**To:** Design team
**Subject:** Kick-off, robot vacuum cleaner and mop

People with hard floors and a few rugs want them swept, vacuumed and wiped daily while they are out. We need a self-driving floor cleaner that vacuums and damp-mops in one pass. Plan on 60,000 a year.

**Getting around**
- Pass under furniture 110 mm off the floor, and turn round between chair legs 400 mm apart.
- Cross 15 mm thresholds and travel at 0.25 m/s or more.
- Map the home and clean in orderly lanes, also in the dark.
- Touch furniture with no more than 5 N, from ahead or the side, and never fall down stairs.

**Cleaning**
- 5,000 Pa of suction at the fan; exhaust filtered to class H11.
- Pick up dirt along skirting boards while the body passes 5 mm away.
- Hold at least 0.25 l of dust and 0.2 l of water.
- Run 90 minutes on a charge.

**Handling**
- At most 3.6 kg. People lift it by whatever edge they grab, including the front.
- Emptying, filling and clearing hair need no tools.

**Our existing dock**
- It gives 19 V, 1.5 A through two sprung contacts from below, 72 mm apart and 53.5 mm behind the robot's front edge. Recharge within 6 hours.
- It sends a 38 kHz infrared beacon.
- It empties the bin through a 40 × 10 mm suction mouth on the centre line, 260 mm behind the front edge, over an open well.

**Conditions**
Indoors, 5 to 40 °C, with dust, hair, grit and splashes from the water.

**Our shop**
We mould household appliances and build our own tools. Two limits: a mould may have at most four slides, and the screwdriving stations on the final line drive vertically only. Motors, cells and sensors come from outside.

---

**What the floor and the furniture demand**

At 3.2 kg the robot weighs 31 N, or 34 N with its water. Three cases size it: climbing a threshold, a jammed roller or wheel, and a lift by the front edge, which puts all 34 N on whatever the hand holds.

**1. A round body that turns in its own width**

A square body gets closer into corners. To turn within 400 mm its corners must stay inside a 200 mm radius, so it could be only 400/√2 = 283 mm wide. A round body can be 345 mm wide. The axle lies 5 mm behind centre, so the front edge swings at 177.5 mm and the body turns in 355 mm.

**2. Seeing in the dark**

A camera needs light, and bump-and-turn steering makes no map. A spinning laser scanner does both jobs. It sits in a turret that looks out between z = 81 and 90 and tops out at 97 mm. Four 5.5 mm legs carry the hood at 31.6 mm radius; each hides about 10° from the laser and about as much again from its lens, which the robot's own movement must fill in.

**3. Battery ahead, dust and water behind**

At 50 W, 90 minutes takes 75 Wh. Eight 18650 cells of 2.6 Ah would just reach that, with no reserve for ageing, so the pack has eight of 3.2 Ah: 14.4 V × 6.4 Ah = 92 Wh. Four would last 55 minutes. The pack lies in front, under the main board; the tank slides out at the rear.

Water could lie in a layer under the dust. Over the tank's 145 cm² that is 14 mm of water plus a 2 mm wall, leaving 30 of the 46 mm inside height, too little for the 45 mm high filter. So the chambers stand one behind the other:
- dust: 115 × 56 × 46 mm = 0.30 l
- water: the rear segment, 0.22 l

The filter has 23 pleats, 46 faces of 16 × 41 mm, or 0.03 m² of paper.

**4. Wheels that follow the floor**

Rigid wheels lose grip when the belly rides on a sill. Each wheel therefore hangs on a trailing arm, pivoted 55 mm ahead of the axle, and drops 27 mm. A spring pulls 12.5 N at 41 mm above the pivot, or 12.5 × 41/55 = 9.3 N at the wheel. The wheel carries about 12.6 N, so on flat floor the arm stays on its upper stop and the body keeps its height.

The arm is also the gearbox. Two stages of 7.3 would need a 102-tooth wheel, 82 mm across at module 0.8, larger than the 66 mm tyre. Four stages give 53:1, and no gear exceeds 28 mm.

| Drive | Needed | Available |
|---|---|---|
| Wheels | about 9 N together to push the caster up a sill (estimate); 12.6 N × 28 mm = 0.35 N·m each as the tyres climb 15 mm | 0.2 N·m rated ÷ 33 mm = 6 N each; 0.7 N·m peak = 21 N each |
| Roller | 0.05 N·m at 1,100 rpm | 0.2 N·m peak through 7.3:1 |
| Side brush | 0.03 N·m at 140 rpm | 0.12 N·m peak through 53:1 |

The drivers limit current, so a locked wheel stops at 0.7 N·m. That puts 55 N on the last mesh and about 39 MPa on the 14-tooth acetal pinion (6.4 mm face), below acetal's yield of some 60 MPa. An 8 × 16 × 5 ball bearing sits 9 mm from the tyre's middle and the lid steadies the shaft 15 mm further out, so the bearing sees about 20 N.

**5. Getting over the sill**

The front belly rises at 45° and the bumper's underside is at 19 mm. The 18 mm caster roller would stop at a low square edge, so the fork's cheeks run ahead of it as sloping skids, 3.5 mm off the floor. The tyres have two staggered rows of 20 lugs.

**6. A roller that floats**

A roller fixed in the chassis would leave the floor whenever the body rises. The brush deck swings on two pivots 48 mm ahead of the roller, 1° down and 7° up, under its own weight. Rubber and bristle chevrons throw dirt rearward through a 72 × 14 mm outlet. A soft bellows joins the deck to the bin, and a flap there keeps dust in. The blower sits right of the tank, sealed to it by a rubber lip.

A side brush of 82 mm radius, 100 mm off centre, reaches 182 mm, or 9.5 mm past the bumper. A screw would need a tool whenever hair winds up under it, so its hub clips into the drive with a split pin and pulls off by hand, with about 8 N by calculation.

**7. A bumper that feels and carries**

The bumper floats on two posts in V-shaped seats. Two leaf springs have four arms of 0.3 × 8 mm strip that give about 1 N/mm together. From 1.5 N at rest, contact after 1.7 mm takes about 3 N. Four optical forks sense it. Three tongues hook under the top shell for lifting; with all 34 N on one, 7.4 mm from its root, it sees 16 MPa.

**Making it**

- **Shells, chassis, tank, housings:** ABS, injection moulded, walls mostly 1.8 to 3 mm with draft. Top shell and tank use four slides each, the limit.
- **Gear cases, arms, caster fork:** 30 % glass-filled nylon, to hold shaft distances.
- **Gears:** acetal and nylon; the second gear is glass-filled, since its pinion carries high load on a 3.6 mm face.
- **Seals:** pressed silicone and EPDM; foam die-cut.
- **Springs and contacts:** stainless wire and strip; nickel-plated brass.
- **Tank top:** welded on by ultrasound, which seals all chambers at once.
- **Bought:** motors, blower, pump, scanner, pack, sensors, bearings, pins, screws.

**Leads and tubes**

Keyed plugs line the board's edges. Wheel leads hang in slack loops for the arm's drop. The top shell's leads reach their sockets with the shell held 90 mm up. Two silicone tubes run inside the tank, from the water to the pump and on to the mop's gutter.

**Assembly**

1. Build wheel modules, brush deck, side brush drive, blower, tank and top on the bench.
2. Fit sensors, speaker, charging plates and bottom cover to the chassis.
3. Lower in the deck, cap its pivots and fit the bellows from behind. Then lower in wheel modules, side brush drive, blower, duct, board and bumper springs; screw from above.
4. Slide in the tank, plug the top's leads, lower the top and screw it from below.
5. Slide the bumper strip in from ahead and screw it from below.
6. From below, fit battery, door, caster, roller, guard and side brush. Slide on the mop.

For service, the tank releases by thumb, the roller guard by two latches, and the caster and side brush pull out.

**Check against the brief**

| Target | Verdict |
|---|---|
| Under 110 mm | Met: 97 |
| Turn within 400 mm | Met: 355 over the body; the side brush's soft bristles sweep wider and bend |
| 15 mm threshold | To be tested: lifting the caster needs tyre friction of about 0.36, and the tyres climb only if their lugs catch the edge |
| 0.25 m/s | Met: 0.30 at 87 rpm; 0.25 as limited for stairs |
| Map, lanes, darkness | To be tested, with the legs' blind sectors |
| Touch ≤ 5 N | Met only at a slow approach: about 3 N trips the sensors, but the springs reach 5 N 1.8 mm later, so 10 ms to react and braking at 3 m/s² allow about 0.08 m/s. Missed at full speed against things the scanner does not see; side hits to be tested. Missed at the turret: a furniture edge 86 to 97 mm up meets it above the bumper, unseen and unfelt, and the wheels push 12 N at rated torque alone, so the hood must be sprung and have a switch, with the 15 mm of travel worked out next for the bumper; its legs clear the scanner's head by little over 1 mm, so the scanner must move with it. From 0.25 m/s the bumper must yield 0.25² ÷ (2 × 3) = 10.4 mm after the sensors trip, still below 5 N: with the 1.7 mm before that and 2.5 mm for 10 ms to react, 15 mm of travel instead of 4, on softer springs, with braking and reaction to be tested first. The body's front wall must stand 11 mm further back for it, and the front tongue, caster and drop sensors be laid out anew, the sensors still 17 mm ahead of the caster's contact |
| Stairs | To be tested: front sensors lie 17 mm ahead of the caster's contact, so stopping in time from 0.30 m/s would take 2.6 m/s²; braking at 3 m/s² would leave only 2 mm, or 7 ms, to react. The controller therefore holds the speed to 0.25 m/s, which leaves 26 ms |
| 5,000 Pa | Met by the blower's rating |
| H11 | Not shown yet: the filter medium is H11, but the class also hangs on gasket leakage, to be tested |
| Skirting at 5 mm | Met: reach 9.5 |
| Vacuum and mop in one pass | Met on hard floors: the mop follows the roller. Open on rugs: the mop cannot rise, so it needs a lift, or the buyer must say whether users may take it off |
| Dust 0.25 l, water 0.2 l | Met: 0.30 and 0.22 |
| 90 minutes | 92 Wh ÷ 50 W = 110 minutes when new, and still 90 with the pack aged to 82 % of its capacity; to be tested |
| 3.6 kg | Met: 3.2, or 3.4 with water |
| Lift by any edge | Missed at the front: the bumper meets the taped top cover 0.2 mm before its tongues engage, so the tape carries first; to be tested once the tongues carry, at 16 MPa calculated. The gap over the bumper must grow by 0.2 mm plus the bend of tongues and bumper under 34 N, also when gripped between two tongues, still to be worked out, so that the tongues carry first. The 11 mm of added travel puts the load 18.4 mm from the front tongue's root, or 16 × 18.4 ÷ 7.4 = 40 MPa, so that tongue must be made 2.5 times as strong. At the rear the hand lifts the tank against the top shell's ribs, whose strength is to be worked out |
| No tools for emptying, filling, hair | Met: the side brush pulls off by hand too; its clip's hold to be tested on rugs |
| Dock contacts, beacon, suction mouth | Positions met: plates at ±36 mm, two receivers, sprung flap over the mouth. To open the flap, the dock must pull 19 N·mm ÷ (400 mm² × 11.5 mm) = about 4 kPa; to be tested |
| Recharge in 6 h | 6.4 Ah ÷ 1.3 A = 4.9 h plus taper; to be tested |
| 60,000 a year, four slides, vertical screws | Slides met: four at most. Screws met: the final line drives all from above or below. For 60,000 a year, cavities and cycle times are to be worked out |
| 5 to 40 °C, dust, splashes | To be tested; the board lies 57 mm up, but the body is not sealed |

Trade-offs I accept: the caster swivels reliably only with its socket greased, and each wheel housing needs all three screws.

Still open: with water aboard but no mop, the robot tips back from about 1.8 m/s², so the controller keeps forward acceleration to 1.5. With the caster on a 15 mm sill only 1.8 − 9.81 × 15/128 = 0.65 remains, so the limit must drop below that there, or weight move forward.

The model that follows has neither the longer bumper travel, with its stronger front tongue, nor the wider gap over the bumper, nor the sprung turret hood and scanner. I hold its release for all three.

design.py (build123d, millimetres) builds the pieces and their assembly, and ends with product, the parts list, where each made piece names the folder of its shop programs. Its other words: bodies: what moves as one, the first standing still; joins: how the copies of a body hold; joints: a tree, each at 0 in the pose drawn; stops: copies that meet at the end of a range; couples: gears, screws, belts and cables; followers: pushed along until they touch; rolls: how it runs on the floor; springs: their two ends; cables: drawn only; order: each copy with the way it comes from, and how far; show: about six seconds of the product at work; along: threaded on before the wire is fixed; bends: pressed aside as the other moves; limbs: a latch, tab or flap that bends as part of its piece; yearly: how many are made in a year; spec: the ratings, loads, sizes and flows of such a product; drives: what moves each axis. Part 1 of 4:

FILE: design.py
"""Robot vacuum and mop with a laser scanner. x to its right, y forward, z up, origin on the floor under its centre."""

import math

from build123d import *


# ---- Mouldings and screws
WALL, THIN, RIB, DRAFT = 3, 1.8, 1.4, 0.6
BLEND, THIN_BLEND, RIB_BLEND = 1, THIN / 2, 0.6  # inside corners: of 2 mm walls, of thin ones, and at the roots of ribs and bosses
SHUT_OFF = 3  # the lean of edges at which the halves of a mould shut on each other
BOSS_D, PILOT_D, CLEAR_D = 6.4, 2.3, 3.2  # for 2.9 mm thread-forming screws
SMALL_BOSS_D, SMALL_PILOT_D, SMALL_CLEAR_D = 4.8, 1.7, 2.5  # for 2.2 mm ones
PRESS = 0.1  # interference of a moulded seat; each is backed by a shoulder or a knurl
KNURL_FIT = 0.02  # on a knurled pin's shank: its crests, 0.15 proud, do the holding
SIDES = (1, -1)  # right, left

# ---- Outside
BUMPER_R, SHELL_R, BODY_R, COVER_R = 172.5, 171, 160, 158.5
FLOOR_Z, SEAM_Z, DECK_Z, RIM_Z, COVER_Z, TURRET_Z = 11, 22, 73, 76, 77.5, 97  # heights
FLOOR_TOP, CEILING_Z, COVER_UNDER = FLOOR_Z + WALL, DECK_Z - WALL, COVER_Z - 2.3
SHOULDER_R, SHOULDER_Z = 7, 69
BUMPER_END, BUMPER_SLANT = (160.5, -1.5), 41.5  # inner corner of each end, and the angle of its face
WING_END, WING_SLANT = (159.3, -12), 47.5  # the same for the rear shell
TURRET_Y, TURRET_D, DISC_D, DISC_T = 6, 73, 69, 0.5
PANEL_W, PANEL_Z, PANEL_UNDER, PANEL_BEVEL, COVER_BEVEL = 134, 78.1, 75.6, 2.8, 2.2
KEY_Y, KEY_L, KEY_W, KEY_PITCH, KEY_WEB = 97, 49, 22, 26, 10
COLLAR_Z, HOOD_Z, LEG_R, LEG_D, LEG_SEAT = 81, 90, 31.6, 5.5, DECK_Z - 1.6  # the scanner looks out between collar and hood
RAMP_Y, RAMP_R, REAR_CHAMFER = -8, 159.8, 6
VENT_Y, VENT_Z, VENT_L, VENT_H, VENT_PITCH = -64, 31, 8, 2.2, (10.5, 5)


def both(*points):
    """The points on the right, then their mirror images on the left."""
    return [(side * x, y) for side in SIDES for x, y in points]


def polar(radius, angle, centre=(0, 0)):
    return centre[0] + radius * math.cos(math.radians(angle)), centre[1] + radius * math.sin(math.radians(angle))


LEG_ANGLES = (45, 135, 225, 315)
HOOD_LEGS = [polar(LEG_R, angle, (0, TURRET_Y)) for angle in LEG_ANGLES]
KEYS = both((KEY_PITCH / 2, KEY_Y))
COVER_PEGS, PANEL_PEGS = both((90, 71), (98, -104)), both((48, 118), (40, -20))

# ---- Bumper
BUMPER_Z, BUMPER_T, BUMPER_TRAVEL, FLANGE_R = SEAM_Z, 2.5, 4, 143
GUIDES, GUIDE_D, GUIDE_SLOPE = both((87, 120)), 6, 60  # the bumper floats on two posts; its springs centre them in V-shaped seats, steep enough that they slide home
VANE_ANGLES, VANE_R, VANE_L, FORK_GAP, FORK_BACK = (72, 36, 108, 144), 143.5, 8.5, 12, 14.5  # each vane and its optical fork look at the centre, and trip after 1.7
STRIP_SCREWS = [polar(168.4, angle) for angle in (14, 50, 90, 130, 166)]
STRIP_R, TONGUE_ANGLES, TONGUE_R, TONGUE_W, TONGUE_PLAY = BODY_R + BUMPER_TRAVEL + 0.4, (14, 90, 166), 155.5, 14, 0.4  # the strip's tongues hook under the top shell
STRIP_T, STRIP_SEAT, STRIP_BOSS_Z = 3, BUMPER_Z - 1.2, BUMPER_Z + 7
WINDOW_L, WINDOW_H, EYE_Z, EYE_D = 190, 14, 57, 8
RECEIVER_X, WALL_EYE_Y = 7, 14
LEAF_ANGLES, LEAF_SCREW_R, LEAF_R, LEAF_Z = (69, 111), 150, 161.8, SEAM_Z + 1
LEAF_W, LEAF_T, LEAF_BEND, LEAF_TAB = 8, 0.3, 1.6, 8
LEAF_MIDDLE, LEAF_ARM, LEAF_KNEE, LEAF_SET, LEAF_FREE = 12, 34.5, 4, 5, 3  # arms bent further than they sit: 1.5 N at rest, 3 N to trip
LEAF_RAMP = (10, 5)  # the tips slope, so that the bumper presses them back as it comes down

# ---- Frame
TOWERS, TOWER_Z, TOWER_D = both((19, 148), (153, -32), (92.5, -130)) + [(-109.5, 104), (66, 34.5)], 59, 10.6
SEAT_Z = 21  # top of the chassis bosses that carry the modules
HANG_Z = 63  # foot of the bosses under the top shell
DROP_SENSORS = [(side * x, y, side * turn) for side in SIDES for x, y, turn in ((36, 140, -14), (125, 75, -59), (141, -54, 0))]
DROP_L, DROP_W = 16, 8
PLATES, PLATE_W, PLATE_T, PLATE_TAB, PLATE_TAB_H = both((36, 119)), 18, 0.4, 6, 8
SPEAKER, SPEAKER_D, SPEAKER_Z, CHASSIS_GATE = (-111, -97), 28, FLOOR_TOP + 1, (3, 28)
SONAR, SONAR_D, PIEZO_Y, ANTENNA = (-89.5, 94.5), 14, -17.5, (-66, 122)
PACK, PACK_AT, PLUG_ROOM = (135, 38, 38), (-11, 65), 8  # eight 18650 cells, and room beside them for their plug
SOCKET, SOCKET_AT = (5.4, 10), (PACK_AT[0] + (PACK[0] + PLUG_ROOM) / 2 + 0.8, PACK_AT[1] + 8)  # Micro-Fit 3.0, three poles
PACK_ROOF, ROOF_TOP, BELLY_Z = FLOOR_Z + PACK[2] + 1.4, FLOOR_Z + PACK[2] + 3.7, FLOOR_Z - 2.7
FENCE_Z, DOOR_GATE_Z = PACK_ROOF - 22, BELLY_Z + 0.9
DOOR_SCREWS, BELLY_SCREWS, CUP_Z = [(x, y) for x in (-38, 24) for y in (35.5, 94.5)], both((58, 25), (62, 128), (126, -75)), 13
BOARD_X, BOARD_Y, BOARD_Z, BOARD_T, TACT_H = (-76, 48), (43, 115), 57, 1.6, 5
KEY_UNDER, KEY_GAP, TACT_TRAVEL = PANEL_Z - 0.8, 0.3, 0.25
BOARD_SCREWS, BOARD_POST = [(-34, 50), (27, 50), (-60, 81), (27, 81)], (0, 109.5)
COMPUTER = (-2, 57)  # a Linux module for mapping and Wi-Fi, 34 x 20
COMPUTER_SOCKET = (COMPUTER[0] - 14, COMPUTER[1] + 7)  # its U.FL antenna socket
PLUGS = {  # keyed sockets along the board's edges: place of the mouth, and the way it looks
    **{name: (x, BOARD_Y[0], 270) for name, x in (("roller", -61), ("lidar", -47))},
    **{name: (BOARD_X[0], y, 180) for name, y in (("pump", 50), ("speaker", 58), ("left wheel", 70), ("left drop", 85), ("left bumper", 98))},
    **{name: (x, BOARD_Y[1], 90) for name, x in (("carpet", -60), ("dock", -30), ("receivers", -19), ("side brush", 26))},
    **{name: (BOARD_X[1], y, 0) for name, y in (("blower", 50.1), ("right wheel", 64.4), ("battery", 79), ("right drop", 92.4), ("right bumper", 106.5))},
}

# ---- Gearboxes: levels from the motor's face
CASE_T, CASE_H, BOX_H = 2.2, 13.4, 15.6
LEVELS = ((2.6, 5.6), (6, 9), (9.4, 13))
PINION_Z, PIN_D, PIN_L, GEAR_HUB_D = 14, 2, 14, 4.4
GATE_SINK, RELIEF_D = 0.6, 10.4
BACKLASH = 0.16  # of the module
SHAFT_D, SQUARE, SQUARE_END, SQUARE_GATE, STUB_D = 8, 5.4, -8.3, 1.7, 5.5
BEARING_W, BEARING_D = 5, 16  # ball bearing 688
BEARING_Z = CASE_T - BEARING_W
REDUCTION = ((0.8, 32, PINION_Z), (0.6, 42, PINION_Z), (0.5, 38, PINION_Z), (0.5, 40, PINION_Z))  # module, wheel, pinion; from the output back
ROLLER_REDUCTION = ((0.8, 32, 20), (0.5, 64, PINION_Z))
MOTOR_D, MOTOR_SHAFT, MOTOR_BOSS, MOTOR_SCREWS = 27.7, 2.3, 10, 16  # faces of 365 and 385 motors
WHEEL_MOTOR_L, ROLLER_MOTOR_L, ROLLER_TABS, MOTOR_THREAD = 32.6, 37.8, 5, 3.5
FLAT_MOTOR_D, FLAT_MOTOR_L, FLAT_MOTOR_SHAFT = 32, 19.5, 2  # 500 motor


def train(stages, directions, turn=0):
    """Place and turn (x, y, angle) of each shaft from the output to the motor, with the teeth in mesh."""
    shafts = [(0, 0, turn)]
    for (module, wheel, pinion), way in zip(stages, directions):
        x, y, turn = shafts[-1]
        shafts.append((*polar(module * (wheel + pinion) / 2, way, (x, y)), way + 180 - 180 / pinion + (way - turn) * wheel / pinion))
    return shafts


WHEEL_WAYS, SIDE_WAYS, ROLLER_WAYS = (10, -30, 70, 5), (18, 3, 50, 125), (135, 165)
WHEEL_TRAIN, ROLLER_TRAIN = train(REDUCTION, WHEEL_WAYS), train(ROLLER_REDUCTION, ROLLER_WAYS)

# ---- Wheel modules: (forward, up) from the axle
WHEEL_X, AXLE_Y, WHEEL_D, WHEEL_W, HUB_D, LUGS = 115, -5, 66, 17, 55, 20
AXLE_Z, ARM_X = WHEEL_D / 2, 124.3
PIVOT, PIVOT_D, PIVOT_L, SLEEVE_D, ARM_DROP = (55, -11), 4, 40, 10.8, 28
ARM_SCREWS = [(-13, 13.5), (45, -11), (57, 16.5)]
HORN, SPRING_X, SPRING_POST, SPRING_D, SPRING_WIRE = (57, 30), 136.2, -30, 6, 0.8
HOOK_Z = AXLE_Z + HORN[1] + 0.5  # the spring's rear loop lies round a collar under the screw's head
HOOK_COLLAR, HORN_HOLE = SPRING_D - 2 * SPRING_WIRE - 0.1, 2.4
SPRING_END = SPRING_POST - HOOK_COLLAR / 2
SPRING_L = HORN[0] - HORN_HOLE / 2 - SPRING_END
FENDER_X, FENDER_R, FENDER_FRONT, ARM_ROOF, FLANGE_Z = (103.6, 126.7, 142.7), 36.7, 22, 56.3, FLOOR_TOP + 2.4
LUG_X = ((102.5, 105.5), (140.3, 143.3))
HOUSING_TABS, TAB_D = [(99, 67), (149, 0), (114, -43)], 9.6
PEG_D, PEG_BACK = 4.4, 20  # the peg on the lid lands on the housing's flange at full drop
PEG = (PIVOT[0] - PEG_BACK, PIVOT[1] + (FLANGE_Z + PEG_D / 2 - AXLE_Z - PIVOT[1] + PEG_BACK * math.sin(math.radians(ARM_DROP))) / math.cos(math.radians(ARM_DROP)))
SWITCH, SWITCH_AT, SWITCH_Z, SWITCH_HOLES = (12.8, 6.5, 5.8), (147, 29), 36, 6.5  # detector switch 13 x 6 with a long-travel lever
LEVER_AT, LEVER_L, LEVER_LIFT, LEVER_SWING, LEVER_PRESSED = (-5.4, 5.3), 10.8, 35, 35, 6.6  # from its holes: free at 11.6, switches at 9 within 0.5, bottoms at 5.5
DROPPED = (SWITCH_AT[1] + LEVER_PRESSED + PEG_D / 2 - PIVOT[0], SWITCH_Z + 2.1 - AXLE_Z - PIVOT[1])  # a second peg trips the lever at two thirds of the drop
SWITCH_PEG = polar(math.hypot(*DROPPED), math.degrees(math.atan2(DROPPED[1], DROPPED[0])) - ARM_DROP, PIVOT)

# ---- Caster
CASTER_Y, TRAIL, CASTER_D, CASTER_W, FORK_D = 128, 5, 18, 14, 38
SKIRT_Z, FORK_Z, WELL_Z, SOCKET_Z, STEM_D, GRIP_RING = 12, 22, 29, 41, 5, (4, 1)
SKID_Y, SKID_Z, SKID_R = 2, 3.5, 3  # the fork's cheeks are skids ahead of the roller, and lift it onto a threshold

# ---- Brush deck: (forward, up) from the roller's axis
ROLLER_Y, ROLLER_Z, BRUSH_R, CORE_D, CORE_X = -30, 20, 20, 21, (-76, 78)
CHEVRON, BLADE_T, SLOT_FLOOR = 4, 1.5, 7.8
DECK_PIVOT, DECK_SINK, DECK_LIFT, TRUNNION_D, TRUNNION_X = 48, 1, 7, 4.4, (73, 79.3)
TROUGH_R, TROUGH_X, TROUGH_FOOT = 23.5, (-84.9, 83), -12.5
GUARD_Z, CASE_SCREWS = TROUGH_FOOT - 2, [(-26, 0), (26, 0)]
OUTLET_W, OUTLET_Z, OUTLET_Y, INLET_RISE = 72, (6, 20), -26, 3  # the bin's inlet lies amid the outlet's float
REST_X, REST_Z, DECK_STOP_X = 54, 16.5, 60
GUARD_X, HOOK_W, SPRING_ARM_W, HOOK_TOP = (-67, 73), 10, 14, TROUGH_FOOT + 2  # the guard hangs on two lugs ahead, and on two latches behind
DOG, DOG_L, DOG_PLAY = 8.6, 9.8, 0.5  # the square that drives the roller
BLOCK_W, BLOCK_X, BLOCK_BEVEL = 14, (85.2, 91.2), 0.7
CAP_SCREWS, CAP_Z, CAP_T = both((76, ROLLER_Y + DECK_PIVOT + 8)), ROLLER_Z + TRUNNION_D / 2 + 0.2, 3

# ---- Side brush
SIDE_AT, SIDE_R, SIDE_ARM, SIDE_HUB_Z, EAR_T = (100, 92), 82, 28, 8.4, 1.4  # the tips sweep 9.5 past the bumper's side
BRUSH_ARMS = (0, 180)
CLIP_D, CLIP_L = 3.4, 5.6  # the gear's bore, and the height of the step in it over which the hub's split pin snaps
SIDE_EARS = [(-19.5, -2), (27, -12.5), (60.5, 12)]  # (left, forward) from its axis
SIDE_Z = SEAT_Z + BOX_H
SIDE_PARK = math.degrees(math.atan2(SIDE_AT[1], SIDE_AT[0])) + 90  # both arms lie under the rim
SIDE_TRAIN = train(REDUCTION, SIDE_WAYS, 180 - SIDE_PARK)

# ---- Scanner
LIDAR_Z, HEAD_D, BELT_Z, BELT_D, HEAD_PULLEY, MOTOR_PULLEY, LIDAR_MOTOR_X = 60, 55, 65, 1.5, 53, 9, 42
LIDAR_SCREWS = both((30, TURRET_Y + 30), (30, TURRET_Y - 30))

# ---- Blower
FAN_Y, FAN_Z, SCROLL_R, SCROLL_X, FAN_NECK, RING_D, RING_L = -92, 41, 25, (91.5, 107), 30, 36, 4.4
LIP_PRESS, SPOUT_PRESS = 0.7, 0.35  # the lips of blower ring and bellows are drawn this far into the tank; the second holds it back against its latch
ROOT_PRESS = 0.5  # the bellows' lip is squeezed between tank and chassis: its root is drawn this far into the window's edge
RING_FLANGE_D, RING_FLANGE_T = 40.5, 2.5  # the rings' flanges fill the room between scroll and saddles, and locate the blower along its axis
SADDLE_X, DUCT_Z, FAN_LEAD_X, FAN_LEAD_Z = SCROLL_X[1] + RING_FLANGE_T + 1, 69.3, 115, FLOOR_TOP + 1.5
DUCT_PLAN = [(89.2, -63.5), (89.2, -122.5), (108, -122.5), (129, -100), (150, -63.5)]
DUCT_TABS = [(106, -58.5), (124, -58.5)]
FOAM = (32, 48, 5)

# ---- Tank and mop
TANK_X, TANK_Y, TANK_R, TANK_Z, TANK_RIM, TANK_T = 86, -68, 170.7, FLOOR_TOP + 0.2, 62, 2
TANK_FLOOR, TANK_TOP = TANK_Z + TANK_T, TANK_RIM + TANK_T
BAY_X, BAY_END, LEDGE_X, LEDGE_RAMP, BAY_Z = TANK_X + 0.5, -144.5, 80, (-133, -140.5), 67.5
DIVIDER_Y, DUST_X, PARTITION_X = -126, -65, 77  # 0.30 l of dust, 0.22 l of water
FILTER, FILTER_DEEP, FILTER_GAP, FILTER_RAIL = (54, 45.2), 25, 2.2, (0.3, 1.25)  # wedge rails press its 3 mm gasket to 2.2
PLEAT_DEEP, PLEATS, FILTER_TAB = 19, 23, (20, 9)  # 0.03 m2 of paper; the tab is its handle and its key
FILTER_X, FILTER_Y = PARTITION_X - FILTER_GAP - FILTER_DEEP, (DIVIDER_Y + TANK_Y - TANK_T) / 2
STUDS, STUD_D, INLET_FLAP = [(x, 54) for x in (-30, 0, 30)], 3, (80, 29.5, 1)  # the inlet's flap hangs on three studs
LID_Z, LID_HINGE, LID_HINGE_X, LID_SWING = TANK_TOP + 1.3, (-64.6, TANK_TOP), 45, 271  # it swings round until it lies on the tank's front
LID_KNUCKLE, LID_PIN_L = 10, 10
CATCH_X, CATCH_Y, CATCH_Z, CATCH_W, CATCH_T, BARB = (-38, 36), DIVIDER_Y + 3.6, 55, 8, 1.3, 0.55
LID_TAB, DISH, DISH_Z = (22, 7), (13, -149.3, DIVIDER_Y - 4.2), 57  # a finger reaches under the lid's tab in a dish of the tank's top
LATCH_X, LATCH_Y, LATCH_FLOOR, LATCH_TRAVEL, LATCH_BEVEL = 14, (-167.6, -154), 38, 3, 0.8
THUMB_X, THUMB_Z, NOSE_Y, GRIP_Z = 11.6, 48.5, (-166.9, -159.7), 30  # the thumb presses down in the latch, a finger hooks behind the lip under it
LATCH_SPRING = (0, sum(LATCH_Y) / 2)
FILL, FILL_D, PUMP_X, PUMP_Y, DRIP = (32, -142), 14, -75.3, -90, (-75.3, -114.2)
PORT, PORT_Y, FLAP_HINGE, FLAP_Z, FLAP_SWING = (40, 10), -87.5, (-76, 11.4), TANK_Z - 1.4, 45
FLAP_KNUCKLE, FLAP_LUG = (7.5, 15.5), (15.8, 20)
COIL_WIRE, COIL_R, COIL_TURNS, COIL_PITCH, COIL_FREE = 0.8, 1.9, 15, 0.85, 50  # 19 N mm on the shut flap
BIN_VANE_X, CONTACT_Z, PIN_PRESS = 83, 59, 1.5
TUBE_D, GROMMET_R, GROMMET_AT = 2.5, 3, (PUMP_X, DIVIDER_Y - 0.8, TANK_RIM - 3)
POLES = both((2.5, 0))
MOP_Y, MOP_R, MOP_Z, MOP_BEVEL, CLOTH_T = -97, 165, 3.4, 7.5, 4  # the plate squeezes the cloth onto the floor
MOP_DECK, MOP_RIM = MOP_Z + 2.6, BELLY_Z - 0.6
MOP_RAILS, RAIL_L, RAIL_Z = ((36, -124.5), (58, -142.5)), 9, (9.6, 11.4)  # it slides onto four hooks from behind; the rear pair is wider, so it goes on one way only
MOP_LATCH, MOP_TOOTH_Y, MOP_BARB = (14, -121), -143, 0.8  # width and root of the spring tongue that locks it
GUTTER_Y, GUTTER_W, WET_HOLES = -109, 4, [20 * k for k in range(-5, 6, 2)]  # the pump doses 2.5 ml in a burst, which floods the gutter from its middle

SUBTRACT, INTERSECT = Mode.SUBTRACT, Mode.INTERSECT
FRONT = Plane((0, 0, 0), x_dir=(-1, 0, 0), z_dir=(0, 1, 0))  # sketches seen from ahead: (left, up)


# ---------------------------------------------------------------- Sketches and features
def disc(d, x=0, y=0):
    return Face(Wire.make_circle(d / 2, Plane((x, y, 0))))


def discs(d, points):
    return [disc(d, x, y) for x, y, *_ in points]


def rounded(sketch, r):
    face = sketch.faces()[0]
    return face.fillet_2d(r, face.vertices()) if r else face


def blended(sketch, r, hollow=False):
    """The sketch's faces with their salient corners rounded, or their hollow ones."""
    inside = lambda face, corner: sum(face.is_inside(polar(0.1, a, tuple(corner))) for a in range(7, 360, 30))
    picks = [(face, [v for v in face.vertices() if (inside(face, v) > 7 if hollow else inside(face, v) < 5)]) for face in sketch.faces()]
    return [face.fillet_2d(r, some) if some else face for face, some in picks]


def grown(face, by):
    """The face with all its edges moved outward."""
    outer, *inner = (Face(wire.offset_2d(way * by, Kind.INTERSECTION)) for wire, way in [(face.outer_wire(), 1)] + [(wire, -1) for wire in face.inner_wires()])
    return (outer - inner).face() if inner else outer


def polygon(points, r=0):
    face = Face(Wire.make_polygon(points))
    return rounded(face if face.normal_at().Z > 0 else Face(Wire.make_polygon(points[::-1])), r)


def rect(x0, x1, y0, y1, r=0):
    return polygon([(x0, y0), (x1, y0), (x1, y1), (x0, y1)], r)


def plate(w, h, x=0, y=0, r=0, turn=0):
    return Pos(x, y) * Rot(0, 0, turn) * rect(-w / 2, w / 2, -h / 2, h / 2, r)


def outline(*steps):
    """A closed figure through points (x, y); a pair of points is an arc through the first to the second."""
    edges, here = [], steps[0]
    for step in (*steps[1:], steps[0]):
        arc = isinstance(step[0], tuple)
        to = step[1] if arc else step
        if math.dist(here, to) > 1e-6:
            edges.append(Edge.make_three_point_arc(here, *step) if arc else Edge.make_line(here, to))
        here = to
    return Face(Wire(edges))


def hull(circles, inset=0):
    """The figure that a band stretched round circles (x, y, r) encloses."""
    outer = [max(circles, key=lambda c: polar(1, a)[0] * c[0] + polar(1, a)[1] * c[1] + c[2]) for a in range(360)]
    ring = [c for c, before in zip(outer, outer[-1:] + outer) if c != before]
    normals = [math.degrees(math.atan2(b[1] - a[1], b[0] - a[0]) - math.acos((a[2] - b[2]) / math.dist(a[:2], b[:2]))) for a, b in zip(ring, ring[1:] + ring)]
    steps = []
    for (x, y, r), start, end in zip(ring, normals[-1:] + normals, normals):
        on = lambda angle: polar(r - inset, angle, (x, y))
        steps += [on(start), (on(start + (end - start) % 360 / 2), on(end))]
    return outline(*steps)


def slot(length, width, x=0, y=0):
    return hull([(x + side * (length - width) / 2, y, width / 2) for side in SIDES])


def notch(x, y, r, way=1):
    """A round seat that opens upward (or downward), with draft."""
    return hull([(x, y, r), (x, y + way * 80, r + 1.2)])


def teeth(module, count):
    """Spur gear, 20 degree pressure angle, with a tooth on +x."""
    pitch = module * count / 2
    base, tip, root = pitch * math.cos(math.radians(20)), pitch + module, pitch - 1.25 * module
    involute = lambda r: math.tan(math.acos(base / r)) - math.acos(base / r)
    half = lambda r: math.degrees((math.pi - BACKLASH) / 2 / count + involute(pitch) - involute(max(r, base)))
    foot, steps = max(root, base), []
    for k in range(count):
        at = lambda r, side: polar(r, k * 360 / count + side * half(r))
        steps += [at(root, -1), at(foot, -1), (at((foot + tip) / 2, -1), at(tip, -1)), at(tip, 1), (at((foot + tip) / 2, 1), at(foot, 1)), at(root, 1)]
    return outline(*steps)


def edges_at(shape, level, on=Plane.XY):
    return [edge for edge in shape.edges() if all(abs(on.to_local_coords(edge @ t).Z - level) < 0.001 for t in (0, 0.5, 1))]


def prisms(sketches, start, end, draft=DRAFT, on=Plane.XY, tip=0, root=0):
    """Sketches extruded from one level of a plane to another, tapering on the way.
    tip rounds the edges of the far end, such as a pocket's floor; root blends the foot into the face that it stands on."""
    way, solids = on.z_dir * math.copysign(1, end - start), []
    for face in [f for sketch in (sketches if isinstance(sketches, list) else [sketches]) for f in sketch.faces()]:
        solid = Solid.extrude(on.offset(start) * face, on.z_dir * (end - start))
        walls = [f for f in solid.faces() if abs(f.normal_at().dot(way)) < 0.01]
        solid = solid.draft(walls, Plane(on.offset(start).origin, z_dir=way), draft) if draft else solid
        if tip:
            solid = solid.fillet(tip, edges_at(solid, end, on))
        if root:
            solid += Solid.extrude(on.offset(start) * grown(face, root + 0.1), way * -0.2)
            solid = solid.fillet(root, [edge for edge in edges_at(solid, start, on) if edge.distance_to(on.offset(start) * face) < 0.01])
        solids.append(solid)
    return solids


def prism(*args, **words):
    return prisms(*args, **words)[0]


def pad(*args, **words):
    add(prisms(*args, **words))


def pocket(*args, **words):
    add(prisms(*args, **words), mode=SUBTRACT)


def holes(d, points, start, end, on=Plane.XY):
    pocket(discs(d, points), start, end, 0, on)


def pilots(d, points, mouth, floor, on=Plane.XY):
    """Holes for thread-forming screws, on tapered core pins: d wide a little way in."""
    pocket(discs(d + 0.06, points), mouth, floor, 0.55, on)


def lead_ins(d, points, mouth, way):
    """Chamfers at the mouths of bores that run up (1) or down (-1) from that level."""
    pocket(discs(d + 0.8, points), mouth, mouth + 0.5 * way, 45)


def bosses(points, root, tip, d=BOSS_D, pilot=PILOT_D, blend=0):
    """Screw bosses, cored a little into the wall."""
    pad(discs(d, points), root, tip, root=blend)
    pilots(pilot, points, tip, root + math.copysign(1.1, root - tip))


def turned(*steps, x=0, y=0):
    """A profile (r, z) revolved about z."""
    return Pos(x, y) * Solid.revolve(Plane.XZ * outline(*steps), 360, Axis.Z)


def corner(r, z, radius):
    """A quarter arc from the wall at (r, z) up and inward."""
    return polar(radius, 45, (r - radius, z)), (r - radius, z + radius)


def lean(height):
    return height * math.tan(math.radians(DRAFT))


def mirrored(part, plane):
    with BuildPart() as other:
        add(part)
        mirror(about=plane, mode=Mode.REPLACE)
    return other.part


# ---------------------------------------------------------------- Shells and covers
def slanted(end, slant, x):
    """Where the slanted end face through that corner crosses x."""
    return x, end[1] - (x - end[0]) * math.tan(math.radians(slant))


def wing_plan(inset):
    """What lies behind the gaps at the bumper's ends."""
    end = (WING_END[0], WING_END[1] - inset / math.cos(math.radians(WING_SLANT)))
    tip = slanted(end, WING_SLANT, SHELL_R - 1.2 - 1.05 * inset)
    right = [slanted(end, WING_SLANT, 145), tip, (tip[0] + 20, -200)]
    return polygon(right + [(-x, y) for x, y in right[::-1]], 5 - inset)


def bumper_plan(beyond=0):
    right = [slanted(BUMPER_END, BUMPER_SLANT, 150), slanted(BUMPER_END, BUMPER_SLANT, 180), (180, 200)]
    return Pos(0, -beyond) * polygon(right + [(-x, y) for x, y in right[::-1]])


def shell_body(inset):
    """The top shell's outside or, with an inset, its room."""
    foot, deck = SEAM_Z - bool(inset), DECK_Z - inset
    wall = SHELL_R - inset - lean(SHOULDER_Z - SEAM_Z)
    rear = turned((0, foot), (SHELL_R - inset, foot), (wall, SHOULDER_Z), corner(wall, SHOULDER_Z, SHOULDER_R - inset), (161 + inset / 3, RIM_Z - inset),
                  *([(BODY_R + 0.5, deck)] if inset else [(COVER_R + 0.5, RIM_Z - 1), (COVER_R + 0.4, deck)]), (0, deck))
    if inset:  # the step under the cover's seat is blended
        rear = rear.fillet(inset / 2, [ring for ring in edges_at(rear, deck) + edges_at(rear, RIM_Z - inset) if BODY_R < math.hypot((ring @ 0.5).X, (ring @ 0.5).Y) < BODY_R + inset])
    wings = (rear & prism(wing_plan(inset), foot, RIM_Z + 1)).solid()
    if inset:  # and so are the corners behind the wings' ends
        ends = [face for face in wings.faces().filter_by(GeomType.PLANE) if 0.3 < face.normal_at().Y < 0.9]
        wings = wings.fillet(BLEND, [edge for face in ends for edge in face.edges() if (edge @ 0.5).Z > SEAM_Z and abs((edge @ 0.5).X) > BODY_R - 14])
    return prism(disc(2 * (BODY_R - inset)), foot, deck, tip=inset / 2) + wings


def vents():
    """Staggered slots, in (y, z)"""
    return [slot(VENT_L, VENT_H, VENT_Y - (k + row % 2 / 2) * VENT_PITCH[0], VENT_Z + row * VENT_PITCH[1]) for row in range(7) for k in range(4 - row % 2)]


def hung_screws():
    """Screws of the four collision sensors, the bin sensor and the pump's contacts"""
    return [polar(VANE_R - FORK_BACK, a) for a in VANE_ANGLES] + [(BIN_VANE_X, TANK_Y + 19), (PUMP_X, TANK_Y + 15)]


def guide_window(x, y):
    """Lets a post of the bumper give way to the rear and to either side"""
    ways = (-GUIDE_SLOPE, -90, GUIDE_SLOPE - 180)
    return hull([(x, y, GUIDE_D / 2)] + [(*polar(BUMPER_TRAVEL, way, (x, y)), GUIDE_D / 2) for way in ways])


def skirt_openings():
    """The tank's bay with a lead-in under its lintel, and notches for the tabs of the bumper's springs"""
    notches = [plate(8, LEAF_TAB + 2, *polar(BODY_R - 1, a), turn=a) for a in LEAF_ANGLES]
    lead_in = turned((SHELL_R - 3.7, BAY_Z - 1), (250, BAY_Z - 1), (250, BAY_Z + 2.6), (SHELL_R + 1, BAY_Z + 2.6)) & prism(rect(-BAY_X, BAY_X, -200, -100), BAY_Z - 1, RIM_Z)
    return [prism(rect(-BAY_X - 0.5, BAY_X + 0.5, -200, -100), SEAM_Z, BAY_Z) + lead_in] + prisms(notches, SEAM_Z, LEAF_Z + 2, SHUT_OFF)


def make_top_shell():
    with BuildPart() as shell:
        add(shell_body(0))
        add(shell_body(WALL), mode=SUBTRACT)
        add(skirt_openings(), mode=SUBTRACT)
        under_rim = [tower for tower in TOWERS if tower[1] < TANK_Y]
        pad(discs(BOSS_D, under_rim), RIM_Z - WALL, TOWER_Z)
        pilots(PILOT_D, under_rim, TOWER_Z, CEILING_Z + 1.1)
        bosses([tower for tower in TOWERS if tower not in under_rim], CEILING_Z, TOWER_Z, blend=RIB_BLEND)
        bosses(LIDAR_SCREWS, CEILING_Z, LIDAR_Z, blend=RIB_BLEND)
        bosses(hung_screws(), CEILING_Z, HANG_Z, blend=RIB_BLEND)
        stop = ROLLER_Z + TROUGH_R + DECK_PIVOT * math.sin(math.radians(DECK_LIFT))
        pad(disc(9, DECK_STOP_X, ROLLER_Y) - disc(5.4, DECK_STOP_X, ROLLER_Y), CEILING_Z, stop, root=RIB_BLEND)  # ends the brush deck's float
        pad([plate(RIB, 80, x, y) for x, y in both((56, -114), (16, -114))], RIM_Z - WALL, BAY_Z - 0.2)  # keep the tank and its lid down
        pad([plate(3.4, 14, *polar(LEG_R + 0.4, a, (0, TURRET_Y)), turn=a, r=1.2) for a in (0, 90, 180, 270)], DECK_Z, RIM_Z)  # centre the panel
        holes(HEAD_D + 2, [(0, TURRET_Y)], DECK_Z, CEILING_Z)
        holes(SMALL_CLEAR_D, HOOD_LEGS, DECK_Z, CEILING_Z)
        holes(4.6, HOOD_LEGS, CEILING_Z, LEG_SEAT)
        holes(6, KEYS + [(0, KEY_Y)], DECK_Z, CEILING_Z)
        holes(3.3, COVER_PEGS + PANEL_PEGS, DECK_Z, CEILING_Z)
        pocket([guide_window(*at) for at in GUIDES], DECK_Z, CEILING_Z, 0)
        pocket([plate(VANE_L + 7, FORK_GAP - 0.6, *polar(VANE_R + VANE_L / 2 - 1.2, a), 1, a) for a in VANE_ANGLES], DECK_Z, CEILING_Z, 0)  # the vanes touch nothing
        for side in SIDES:
            pocket(vents(), side * 120, side * 175, 0, Plane.YZ)
        holes(EYE_D + 0.1, both((RECEIVER_X, EYE_Z)), BODY_R - 5, BODY_R + 1, FRONT)
        holes(EYE_D + 0.1, [(WALL_EYE_Y, EYE_Z)], BODY_R - 6, BODY_R + 1, Plane.YZ)
    return shell.part


def u_shape(width):
    return outline((width / 2, TURRET_Y), (width / 2, 180), (-width / 2, 180), (-width / 2, TURRET_Y), ((0, TURRET_Y - width / 2), (width / 2, TURRET_Y)))


def cover_blank(under, top):
    return turned((0, under), (COVER_R, under), (COVER_R, top - 0.6), (COVER_R - 0.6, top), (0, top))


def make_top_cover():
    with BuildPart() as cover:
        add(cover_blank(COVER_UNDER, COVER_Z))
        pocket(u_shape(PANEL_W + 0.3), COVER_Z, DECK_Z, 0)
        pocket(u_shape(PANEL_W + 2 * COVER_BEVEL), COVER_Z, COVER_Z - 0.8, 68)
        rings = [disc(2 * r) - disc(2 * (r - 1.2)) - u_shape(PANEL_W + 8) for r in (80, 94, 108, 122, 136)]
        rim = disc(2 * COVER_R - 2) - disc(2 * COVER_R - 4.4) - rect(-200, 200, WING_END[1], 200)
        pad(rings + [rim], COVER_UNDER, DECK_Z, 0)  # ribs that carry the tape
        pad([disc(3, *p) for p in COVER_PEGS], COVER_UNDER, CEILING_Z + 0.5)
    return cover.part


def make_u_panel():
    with BuildPart() as panel:
        pad(u_shape(PANEL_W), PANEL_UNDER, PANEL_Z - 1.2, 0)
        pad(u_shape(PANEL_W), PANEL_Z - 1.2, PANEL_Z, math.degrees(math.atan(PANEL_BEVEL / 1.2)))
        add(cover_blank(PANEL_UNDER - 1, PANEL_Z), mode=INTERSECT)
        r = TURRET_D / 2
        add(turned((0, PANEL_Z), (r, PANEL_Z), (r - 0.1, COLLAR_Z - 0.6), (r - 0.7, COLLAR_Z), (0, COLLAR_Z), y=TURRET_Y))
        pocket(disc(TURRET_D - 3.4, 0, TURRET_Y), PANEL_UNDER, COLLAR_Z)
        pocket(slot(KEY_L + 0.4, KEY_W + 0.4, 0, KEY_Y), PANEL_Z, PANEL_UNDER, 0)
        ribs = [(u_shape(w) - u_shape(w - 2.4)) & rect(-80, 80, -80, 120) for w in (PANEL_W - 8, PANEL_W - 56)]
        pad(ribs, PANEL_UNDER, DECK_Z, 0)
        pad(discs(3, PANEL_PEGS), PANEL_UNDER, CEILING_Z + 0.5)
    return panel.part


def make_key_pad():
    """Two keys in one moulding: each end bends down on the thin web beside the middle rib, and lands on the deck just past the click."""
    with BuildPart() as keys:
        pad(slot(KEY_L + 3, KEY_W + 3), PANEL_UNDER, PANEL_UNDER - 1, 0)
        pad(slot(KEY_L, KEY_W), PANEL_UNDER, PANEL_Z + 0.2, 1)
        chamfer(keys.faces().sort_by(Axis.Z)[-1].edges(), 0.3)
        pocket(slot(KEY_L - 2.4, KEY_W - 2.4), PANEL_UNDER - 1, KEY_UNDER, 1)
        pocket([plate(KEY_WEB, 2 * KEY_W, x) for x, _ in both((KEY_WEB / 2 + 1, 0))], PANEL_UNDER - 1, KEY_UNDER, 1)
        pad(plate(RIB, KEY_W - 6), KEY_UNDER, DECK_Z)
        pad(discs(2.8, both((KEY_PITCH / 2, 0))), KEY_UNDER, BOARD_Z + BOARD_T + TACT_H + KEY_GAP)
    return keys.part


def make_turret_hood():
    r, seat = TURRET_D / 2, TURRET_Z - DISC_T
    with BuildPart() as hood:
        add(turned((r, HOOD_Z), (r - 0.1, TURRET_Z - 1), corner(r - 0.1, TURRET_Z - 1, 1), (DISC_D / 2 + 0.15, TURRET_Z), (DISC_D / 2 + 0.15, seat), (0, seat), (0, HOOD_Z)))
        legs = [polar(LEG_R, a) for a in LEG_ANGLES]
        ties = [hull([(*leg, LEG_D / 2), (*polar(r - 2, a), 2)]) for leg, a in zip(legs, LEG_ANGLES)]  # each leg runs into the wall
        pocket(blended(disc(TURRET_D - 4) - ties, BLEND + 0.1), HOOD_Z, seat - 2, tip=BLEND)
        pad(discs(LEG_D, legs), HOOD_Z, DECK_Z)
        pocket(discs(2.6, legs), seat, seat - 10)  # cored under the disc
        pilots(SMALL_PILOT_D, legs, DECK_Z, DECK_Z + 7)
    return hood.part


def make_turret_disc():
    with BuildPart() as cap:
        pad(disc(DISC_D), 0, DISC_T, 0)
    return cap.part


def bumper_room(deeper=0):
    """The room inside the bumper's wall and under its flange, with a lead-in for the springs."""
    r, wall = BUMPER_R - BUMPER_T - deeper, BUMPER_R - BUMPER_T - deeper - lean(SHOULDER_Z - BUMPER_Z)
    return turned((0, BUMPER_Z), (r + 0.8, BUMPER_Z), (r, BUMPER_Z + 2), (wall, SHOULDER_Z), corner(wall, SHOULDER_Z, DECK_Z + 0.1 - SHOULDER_Z), (0, DECK_Z + 0.1))


def bumper_ring():
    wall, top = BUMPER_R - lean(SHOULDER_Z - BUMPER_Z), COVER_UNDER - 0.2
    return turned((FLANGE_R, BUMPER_Z), (BUMPER_R, BUMPER_Z), (wall, SHOULDER_Z), corner(wall, SHOULDER_Z, SHOULDER_R), (164, RIM_Z), (162.7, top),
        (FLANGE_R, top)) - bumper_room()


def wall_eye():
    return slot(EYE_D + 2 * BUMPER_TRAVEL, EYE_D + 2, WALL_EYE_Y + BUMPER_TRAVEL / 2, EYE_Z)


def make_bumper():
    with BuildPart() as bumper:
        add(bumper_ring())
        add(prism(bumper_plan(), BUMPER_Z, RIM_Z + 1), mode=INTERSECT)
        pad([plate(VANE_L, THIN, *polar(VANE_R + VANE_L / 2, a), turn=a) for a in VANE_ANGLES], DECK_Z + 0.1, HANG_Z - 2)
        pad([disc(GUIDE_D, *at) - disc(GUIDE_D - 3, *at) for at in GUIDES], DECK_Z + 0.1, CEILING_Z - 1)
        pad(discs(SMALL_BOSS_D + 0.4, STRIP_SCREWS), STRIP_BOSS_Z, BUMPER_Z)
        pilots(SMALL_PILOT_D, STRIP_SCREWS, BUMPER_Z, STRIP_BOSS_Z)
        add(prism(slot(WINDOW_L, WINDOW_H, 0, EYE_Z), 120, 180, 0, FRONT) - prism(disc(2 * BODY_R), 0, RIM_Z, 0), mode=SUBTRACT)
        pocket(wall_eye(), BODY_R, 180, 0, Plane.YZ)
    return bumper.part


def make_infrared_window():
    with BuildPart() as window:
        add(prism(slot(WINDOW_L + 5, WINDOW_H + 5, 0, EYE_Z), 120, 180, 0, FRONT) & (bumper_room() - bumper_room(1.2)))
        add(prism(slot(WINDOW_L - 0.2, WINDOW_H - 0.1, 0, EYE_Z), 138, 180, DRAFT, FRONT) & bumper_ring())
    return window.part


def tongues(length=STRIP_R + 2 - TONGUE_R):
    return [plate(length, TONGUE_W, *polar(TONGUE_R + length / 2, a), 1, a) for a in TONGUE_ANGLES]


def make_bumper_strip():
    with BuildPart() as strip:
        pad((disc(2 * BUMPER_R) - disc(2 * STRIP_R)) & bumper_plan(), BUMPER_Z, BUMPER_Z - STRIP_T, 3)
        pad(tongues(), BUMPER_Z - TONGUE_PLAY, BUMPER_Z - STRIP_T, 3)
        holes(4.6, STRIP_SCREWS, STRIP_SEAT, BUMPER_Z - STRIP_T)
        holes(SMALL_CLEAR_D, STRIP_SCREWS, BUMPER_Z, BUMPER_Z - STRIP_T)
    return strip.part


def make_bumper_spring():
    """A T of spring strip: the tab lies on z = 0 with its screw at the origin, the leaf stands across +x."""
    reach, outer = LEAF_R - LEAF_SCREW_R, LEAF_BEND + LEAF_T
    centre = (reach - LEAF_BEND, outer)
    with BuildPart() as leaf:
        section = outline((-4, 0), (centre[0], 0), (polar(outer, -45, centre), polar(outer, 0, centre)), (reach + LEAF_T, outer + 1), (reach, outer + 1),
                          polar(LEAF_BEND, 0, centre), (polar(LEAF_BEND, -45, centre), (centre[0], LEAF_T)), (-4, LEAF_T))
        pad(section, -LEAF_TAB / 2, LEAF_TAB / 2, 0, Plane.XZ)
        knee = (reach + LEAF_T + LEAF_KNEE, LEAF_MIDDLE / 2)
        back, face = ([polar(r, 180 - a, knee) for a in (0, LEAF_SET / 2, LEAF_SET)] for r in (LEAF_KNEE + LEAF_T, LEAF_KNEE))
        arm = outline((reach, 0), back[0], tuple(back[1:]), *(polar(LEAF_ARM, 90 - LEAF_SET, side[2]) for side in (back, face)), face[2], (face[1], face[0]), (reach + LEAF_T, 0))
        pad([arm, arm.mirror(Plane.XZ)], outer + 1, outer + 1 + LEAF_W, 0)
        (run, fall), tip, top = LEAF_RAMP, polar(LEAF_ARM, 90 - LEAF_SET, face[2])[1], outer + 1 + LEAF_W
        fillet([e for e in leaf.edges() if abs(e.length - LEAF_T) < 0.01 and abs(e.center().Y) > LEAF_ARM and e.center().Z < top - 1], 1)
        pocket([polygon([(s * (tip - run), top), (s * (tip + run), top - 2 * fall), (s * (tip + run), top)]) for s in SIDES], 0, 2 * reach, 0, Plane.YZ)
        holes(CLEAR_D, [(0, 0)], 0, LEAF_T)
    return leaf.part


# ---------------------------------------------------------------- Chassis
def dish(inset):
    """The chassis' outside or, with an inset, its room."""
    floor, top, ease = FLOOR_Z + inset, SEAM_Z + bool(inset), 0.4 * inset
    ramp = turned((0, floor), (RAMP_R - ease, floor), (RAMP_R - ease + 20, floor + 20), (0, floor + 20), y=RAMP_Y)
    r, knee = SHELL_R - inset, FLOOR_Z + REAR_CHAMFER + ease
    front = (prism(disc(2 * (BODY_R - inset)), top, floor) & ramp).solid()
    rear = turned((0, floor), (SHELL_R - REAR_CHAMFER - ease, floor), (r - 0.1, knee), (r, top), (0, top)).solid()
    if inset == WALL:
        front = front.fillet(WALL / 2, front.edges().filter_by(lambda edge: edge.bounding_box().max.Z < SEAM_Z))
        rear = rear.fillet(WALL / 2, edges_at(rear, floor) + edges_at(rear, knee))
    return front + (rear & prism(wing_plan(inset), top, floor))


def pack_bay(grow):
    ends = ((PACK_AT[0] - PACK[0] / 2 + 1, 2), (PACK_AT[0] + PACK[0] / 2 + 1, PLUG_ROOM))  # centre and radius of the corners
    return hull([(x, PACK_AT[1] + side * (PACK[1] / 2 + 0.6 - r), r) for x, r in ends for side in SIDES], -grow)


def door_plan(grow):
    return pack_bay(3.5 + grow) + [Pos(x, y + math.copysign(4, PACK_AT[1] - y)) * Rot(0, 0, 90) * slot(TAB_D + 10 + 2 * grow, TAB_D + 2 + 2 * grow)
        for x, y in DOOR_SCREWS]


def floor_openings():
    """For the wheels and their arms, and for the brush deck."""
    wheel = [(105.5, -35), (124.3, -35), (124.3, -24), (140.6, -24), (140.6, PIVOT[0]), (123.5, PIVOT[0]), (123.5, 35), (105.5, 35)]
    deck = [(-101, -33), (97, -33), (97, 31), (-84, 31), (-84, DECK_PIVOT + 8), (-101, DECK_PIVOT + 8)]
    return [polygon([(s * x, y + AXLE_Y) for x, y in wheel], 1.5) for s in SIDES] + [polygon([(x, y + ROLLER_Y) for x, y in deck], 1.5)]


def speaker_holes():
    return discs(3, [SPEAKER] + [polar(r, 360 * k / n, SPEAKER) for r, n in ((5, 6), (10.2, 14)) for k in range(n)])


def bay_mouth():
    """The gap in the rim, flared behind the bay's walls. The ends of the ledges slope, and lift a tank that is offered low."""
    start, end = LEDGE_RAMP
    behind = lambda y, far=-175: rect(-BAY_X, BAY_X, far, y)
    ramp = polygon([(start, FLOOR_TOP), (end, FLOOR_Z + 0.8), (end - 0.1, FLOOR_Z), (-180, FLOOR_Z), (-180, FLOOR_TOP)])
    low = prism(ramp, -TANK_R, TANK_R, 0, Plane.YZ) & prism(behind(DIVIDER_Y), FLOOR_TOP, FLOOR_Z, SHUT_OFF)
    return low + prism(behind(start, BAY_END - 1), FLOOR_TOP, SEAM_Z, -DRAFT) + prism(behind(BAY_END), FLOOR_TOP, SEAM_Z, -SHUT_OFF)


def tongue_notches():
    """In the chassis' rim: the bumper strip's tongues slide in from ahead, and float there."""
    (x, y), half = polar(TONGUE_R, TONGUE_ANGLES[0]), TONGUE_W / 2 + BUMPER_TRAVEL + 0.4
    plans = [rect(s * (x - 2.4), s * (BODY_R + 2), y - half, BODY_R / 2) for s in SIDES] + [rect(-half, half, BODY_R - 8, BODY_R + 2)]
    return prisms(plans, SEAM_Z, BUMPER_Z - STRIP_T - TONGUE_PLAY, SHUT_OFF)


def inlet(grow):
    """The window to the bin, seen from ahead."""
    return Pos(0, ROLLER_Z + INLET_RISE) * outlet(grow)


def inlet_window(start=TANK_Y + 1):
    return prism(inlet(2.3), start, TANK_Y + 4.5, 0, FRONT)


def housing_tabs():
    return both(*[(x, y + AXLE_Y) for x, y in HOUSING_TABS])


def side_ears():
    return [(SIDE_AT[0] - u, SIDE_AT[1] + v) for u, v in SIDE_EARS]

def webbed(sketches, top):
    """Walls, ribs and towers that run into each other, blended where they meet and where they stand on the chassis' floor."""
    room = dish(WALL - 1) + prism(disc(2 * SHELL_R), SEAM_Z, RIM_Z, 0)
    add([solid & room for solid in prisms(blended(sketches[0] + sketches[1:], BLEND + 0.2, hollow=True), FLOOR_TOP, top, root=BLEND)])


def make_chassis():
    pivot_y = ROLLER_Y + DECK_PIVOT
    beside_tank, beside_caster = [tower for tower in TOWERS if tower[1] < TANK_Y], [tower for tower in TOWERS if tower[1] > CASTER_Y]
    with BuildPart() as chassis:
        add(dish(0))
        add(dish(WALL), mode=SUBTRACT)
        add(tongue_notches(), mode=SUBTRACT)
        # Tank bay: two walls with ledges and guides, a sill that stops the tank and catches the brush deck, and a wall that holds the bellows
        walls = [rect(s * BAY_X, s * (BAY_X + 2.6), -200, TANK_Y + WALL) & disc(2 * (SHELL_R - WALL - 0.4)) for s in SIDES]
        webbed(walls + discs(TOWER_D + 0.4, beside_tank) + [rect(-154, -88, -66.6, -65), rect(-140.8, -139.2, -90, -66), rect(-112, -88, -118.6, -117)], 34)
        pad(walls, FLOOR_TOP, CEILING_Z - 0.2)
        pad([rect(s * BAY_X, s * (BAY_X + 2.6), -200, -130) & disc(2 * SHELL_R - 2.4) for s in SIDES], FLOOR_Z + REAR_CHAMFER, SEAM_Z)
        pad(rect(-BAY_X - 1, BAY_X + 1, TANK_Y, TANK_Y + 2), FLOOR_TOP, REST_Z)
        pad(rect(-REST_X + 6, REST_X - 6, TANK_Y + 1.9, TANK_Y + 4.2), FLOOR_TOP, 52)
        add(inlet_window(), mode=SUBTRACT)
        pad(discs(3, both((BAY_X + 0.9, TANK_Y - 3.6), (BAY_X + 0.9, -125))), FLOOR_TOP, 44)
        add(bay_mouth(), mode=SUBTRACT)
        guide = ((BAY_X + 1, TANK_Y - 48), (BAY_X - 0.7, TANK_Y - 26), (BAY_X - 0.7, TANK_Y - 1), (BAY_X + 1, TANK_Y - 1))
        pad([polygon([(s * x, y) for x, y in guide]) for s in SIDES], FLOOR_TOP, SEAT_Z)  # centre the tank's nose within 0.3
        pocket(rect(-LEDGE_X, LEDGE_X, -200, TANK_Y - 2, 2), FLOOR_TOP, FLOOR_Z, 0)
        # Blower saddles
        pad(plate(2.2, 40, SADDLE_X, FAN_Y, 1), FLOOR_TOP, FAN_Z - 6, root=BLEND)
        pocket(notch(FAN_Y, FAN_Z, RING_D / 2), BAY_X - 1, SADDLE_X + 3, 0, Plane.YZ)
        # Ribs tie bulkhead, battery bay, caster well and front towers together, and guide the cables
        bulkhead = plate(100, 2, 20, 7)
        ribs = [rect(x - 0.8, x + 0.8, 7, PACK_AT[1]) for x in (-24, -6, 12, 42)] + [rect(-100, -22, 104, 105.6), rect(-70.8, -69.2, 86, 105),
            rect(-52.8, -51.2, 86, 105), rect(-1, 0.6, 86, 106.6), rect(-100.8, -99.2, 70, 105.6), rect(-100, -80.6, 70, 71.6)]
        webbed([pack_bay(2.3), disc(FORK_D + 7, 0, CASTER_Y), bulkhead, *ribs, *discs(TOWER_D + 0.4, beside_caster)], WELL_Z + 2.2)
        pad(bulkhead, FLOOR_TOP, 36)
        # Battery bay, and the seats for the screw cups of door and bottom cover
        cups = DOOR_SCREWS + BELLY_SCREWS
        pad(pack_bay(2.3), FLOOR_TOP, ROOF_TOP, tip=2)
        pad(discs(TAB_D + 4, cups), FLOOR_TOP, CUP_Z + 2.2, 0)
        pad(discs(BOSS_D, cups), CUP_Z + 2.2, SEAT_Z - 0.2, root=RIB_BLEND)
        fence = plate(PLUG_ROOM + 1.2, 1.2, SOCKET_AT[0] + 0.6, PACK_AT[1] - 14)  # keeps the pack off its plug
        pocket(pack_bay(0), FLOOR_Z, FENCE_Z)
        pocket(blended(pack_bay(-lean(FENCE_Z - FLOOR_Z)) - fence, BLEND + 0.3), FENCE_Z, PACK_ROOF, tip=BLEND)
        holes(TAB_D + 0.5, cups, FLOOR_Z, CUP_Z)
        pilots(PILOT_D, cups, CUP_Z, SEAT_Z)
        pocket(plate(SOCKET[0] + 0.2, SOCKET[1] + 1, *SOCKET_AT), PACK_ROOF - BLEND, ROOF_TOP, 0)
        # Caster well
        pad(disc(STEM_D + 4.4, 0, CASTER_Y), WELL_Z + 2.2, SOCKET_Z, root=BLEND)
        pocket(disc(FORK_D + 2.4, 0, CASTER_Y), FLOOR_Z, WELL_Z, tip=BLEND)
        pocket(disc(STEM_D + 0.4, 0, CASTER_Y), WELL_Z, SOCKET_Z, 0.55)
        lead_ins(STEM_D + 0.4, [(0, CASTER_Y)], WELL_Z, 1)
        # Bosses
        bosses(BOARD_SCREWS, ROOF_TOP, BOARD_Z, SMALL_BOSS_D, SMALL_PILOT_D, RIB_BLEND)
        pad(plate(14, 2, *BOARD_POST), WELL_Z + 2.2, BOARD_Z, root=RIB_BLEND)  # props the board under the keys
        bosses(housing_tabs() + side_ears() + DUCT_TABS, FLOOR_TOP, SEAT_Z, blend=RIB_BLEND)
        bosses([polar(LEAF_SCREW_R, a) for a in LEAF_ANGLES], FLOOR_TOP, LEAF_Z, blend=RIB_BLEND)
        pad(discs(TOWER_D, beside_tank + beside_caster), FLOOR_TOP, TOWER_Z + 1.5)
        webbed(discs(TOWER_D, [tower for tower in TOWERS if tower not in beside_tank + beside_caster]), TOWER_Z + 1.5)
        pocket(discs(TOWER_D - 3.2, TOWERS), FLOOR_Z, TOWER_Z - 2)
        for tower in TOWERS:
            play = 0 if tower in beside_tank else 0.7  # the two beside the tank locate the top shell, the others allow for shrinkage
            holes(BOSS_D + 0.1 + play, [tower], TOWER_Z + 1.5, TOWER_Z)
            holes(CLEAR_D + play, [tower], TOWER_Z, TOWER_Z - 2)
        # Seats of the brush deck's trunnions
        seats = [rect(s * (TRUNNION_X[1] - 0.3), s * (TRUNNION_X[1] - 3.8), pivot_y - 4.5, pivot_y + 6) for s in SIDES]
        pad(seats, FLOOR_TOP, CAP_Z, root=RIB_BLEND)
        bosses(CAP_SCREWS, FLOOR_TOP, CAP_Z, blend=RIB_BLEND)
        pocket(notch(pivot_y, ROLLER_Z, TRUNNION_D / 2 + 0.1) & rect(0, 40, 0, CAP_Z + 1), -TRUNNION_X[1], TRUNNION_X[1], 0, Plane.YZ)
        # The speaker's seat keeps its cone off the floor
        pad(disc(SPEAKER_D + 3, *SPEAKER), FLOOR_TOP, FLOOR_TOP + 3, 0, root=RIB_BLEND)
        holes(SPEAKER_D - 4, [SPEAKER], FLOOR_TOP, SPEAKER_Z)
        holes(SPEAKER_D + 0.2, [SPEAKER], SPEAKER_Z, FLOOR_TOP + 3)
        # Openings: also for the side brush, the sensors and the tabs of the charging plates
        pocket(floor_openings() + speaker_holes() + [disc(12.4, *SIDE_AT), disc(SONAR_D + 0.1, *SONAR)]
            + [plate(DROP_L + 0.2, DROP_W + 0.2, x, y, 1.5, turn) for x, y, turn in DROP_SENSORS]
               + [plate(PLATE_TAB + 0.4, 1.4, x, y + s * (PLATE_W / 2 - 0.5)) for x, y in PLATES for s in SIDES], FLOOR_TOP, FLOOR_Z, 0)
    return chassis.part


def screw_cups(points):
    pad(discs(TAB_D, points), FLOOR_Z, CUP_Z, 0)
    holes(BOSS_D, points, BELLY_Z, CUP_Z - 1.7)
    holes(CLEAR_D, points, BELLY_Z, CUP_Z)


def make_bottom_cover():
    with BuildPart() as cover:
        front = disc(2 * RAMP_R, 0, RAMP_Y) & disc(2 * BODY_R - 2)
        pad(front + (disc(2 * (SHELL_R - REAR_CHAMFER)) & rect(-200, 200, -200, -22)), FLOOR_Z, BELLY_Z, 45)  # goes on with the chassis' ramp
        pocket([rect(-BAY_X, BAY_X, -200, TANK_Y + 8), door_plan(0.3), disc(FORK_D + 2.6, 0, CASTER_Y), disc(14, *SIDE_AT), disc(SONAR_D + 1, *SONAR),
            rect(-106, -84, -38, 26), rect(84, 106, -38, 1)], FLOOR_Z, BELLY_Z, 0)
        pocket(floor_openings() + speaker_holes() + discs(TOWER_D - 3, TOWERS) + [plate(DROP_L + 2.4, DROP_W + 1, x, y, 2, turn) for x, y, turn in DROP_SENSORS],
            FLOOR_Z, BELLY_Z, 0)
        pocket([plate(PLATE_W + 0.4, PLATE_W + 0.4, x, y, 0.5) for x, y in PLATES], FLOOR_Z, FLOOR_Z - PLATE_T, 0)
        pocket([plate(PLATE_W - 0.6, PLATE_W - 0.6, x, y, 3) for x, y in PLATES], BELLY_Z, FLOOR_Z - PLATE_T, 35)
        holes(9, [CHASSIS_GATE], FLOOR_Z, FLOOR_Z - 0.7)  # room for the scar of the chassis' gate
        screw_cups(BELLY_SCREWS)
    return cover.part


def make_battery_door():
    with BuildPart() as door:
        pad(door_plan(0), FLOOR_Z, BELLY_Z, 0)
        screw_cups(DOOR_SCREWS)
        pocket(plate(80, 26, *PACK_AT, r=3), BELLY_Z, BELLY_Z + 0.3, 0)  # for the rating label
        holes(7, [PACK_AT], BELLY_Z, DOOR_GATE_Z)  # the gate's scar lies sunk under it
    return door.part


def make_battery_pad():
    """2 mm of foam, squeezed to 1.4 between the pack and its bay's roof."""
    with BuildPart() as foam:
        pad(plate(100, 18, r=2), 0, -2, 0)
    return foam.part


def make_charging_plate():
    """Lies under z = 0, between chassis and bottom cover; its two tabs stand up through the floor."""
    half, t, bend = PLATE_W / 2, PLATE_T, 0.4
    centre = (half - t - bend, bend)
    with BuildPart() as contact:
        pad(plate(PLATE_W, 2 * centre[0], r=1), -t, 0, 0)
        tab = outline((centre[0], -t), (polar(bend + t, -45, centre), (half, bend)), (half, PLATE_TAB_H), (half - t, PLATE_TAB_H), (half - t, bend),
            (polar(bend, -45, centre), (centre[0], 0)))
        pad([tab, tab.mirror(Plane.YZ)], -PLATE_TAB / 2, PLATE_TAB / 2, 0, Plane.YZ)
    return contact.part


def make_main_board():
    with BuildPart() as board:
        pad(rect(*BOARD_X, *BOARD_Y, 3), 0, BOARD_T, 0)
        holes(SMALL_CLEAR_D, BOARD_SCREWS, 0, BOARD_T)
        holes(3, [(PLUGS["battery"][0] - 4.6, PLUGS["battery"][1])], 0, BOARD_T)  # for the peg of a Micro-Fit socket
    return board.part


def duct_plan(inset):
    return grown(polygon(DUCT_PLAN, 3.5), -inset) if inset else polygon(DUCT_PLAN, 3.5)


def exhaust_face():
    """The duct's outlet wall: x along it, y up, z outward."""
    a, b = Vector(DUCT_PLAN[3]), Vector(DUCT_PLAN[4])
    return Plane((a + b) / 2 + (0, 0, FLOOR_TOP), x_dir=b - a, z_dir=(b - a).cross(Vector(0, 0, 1)))
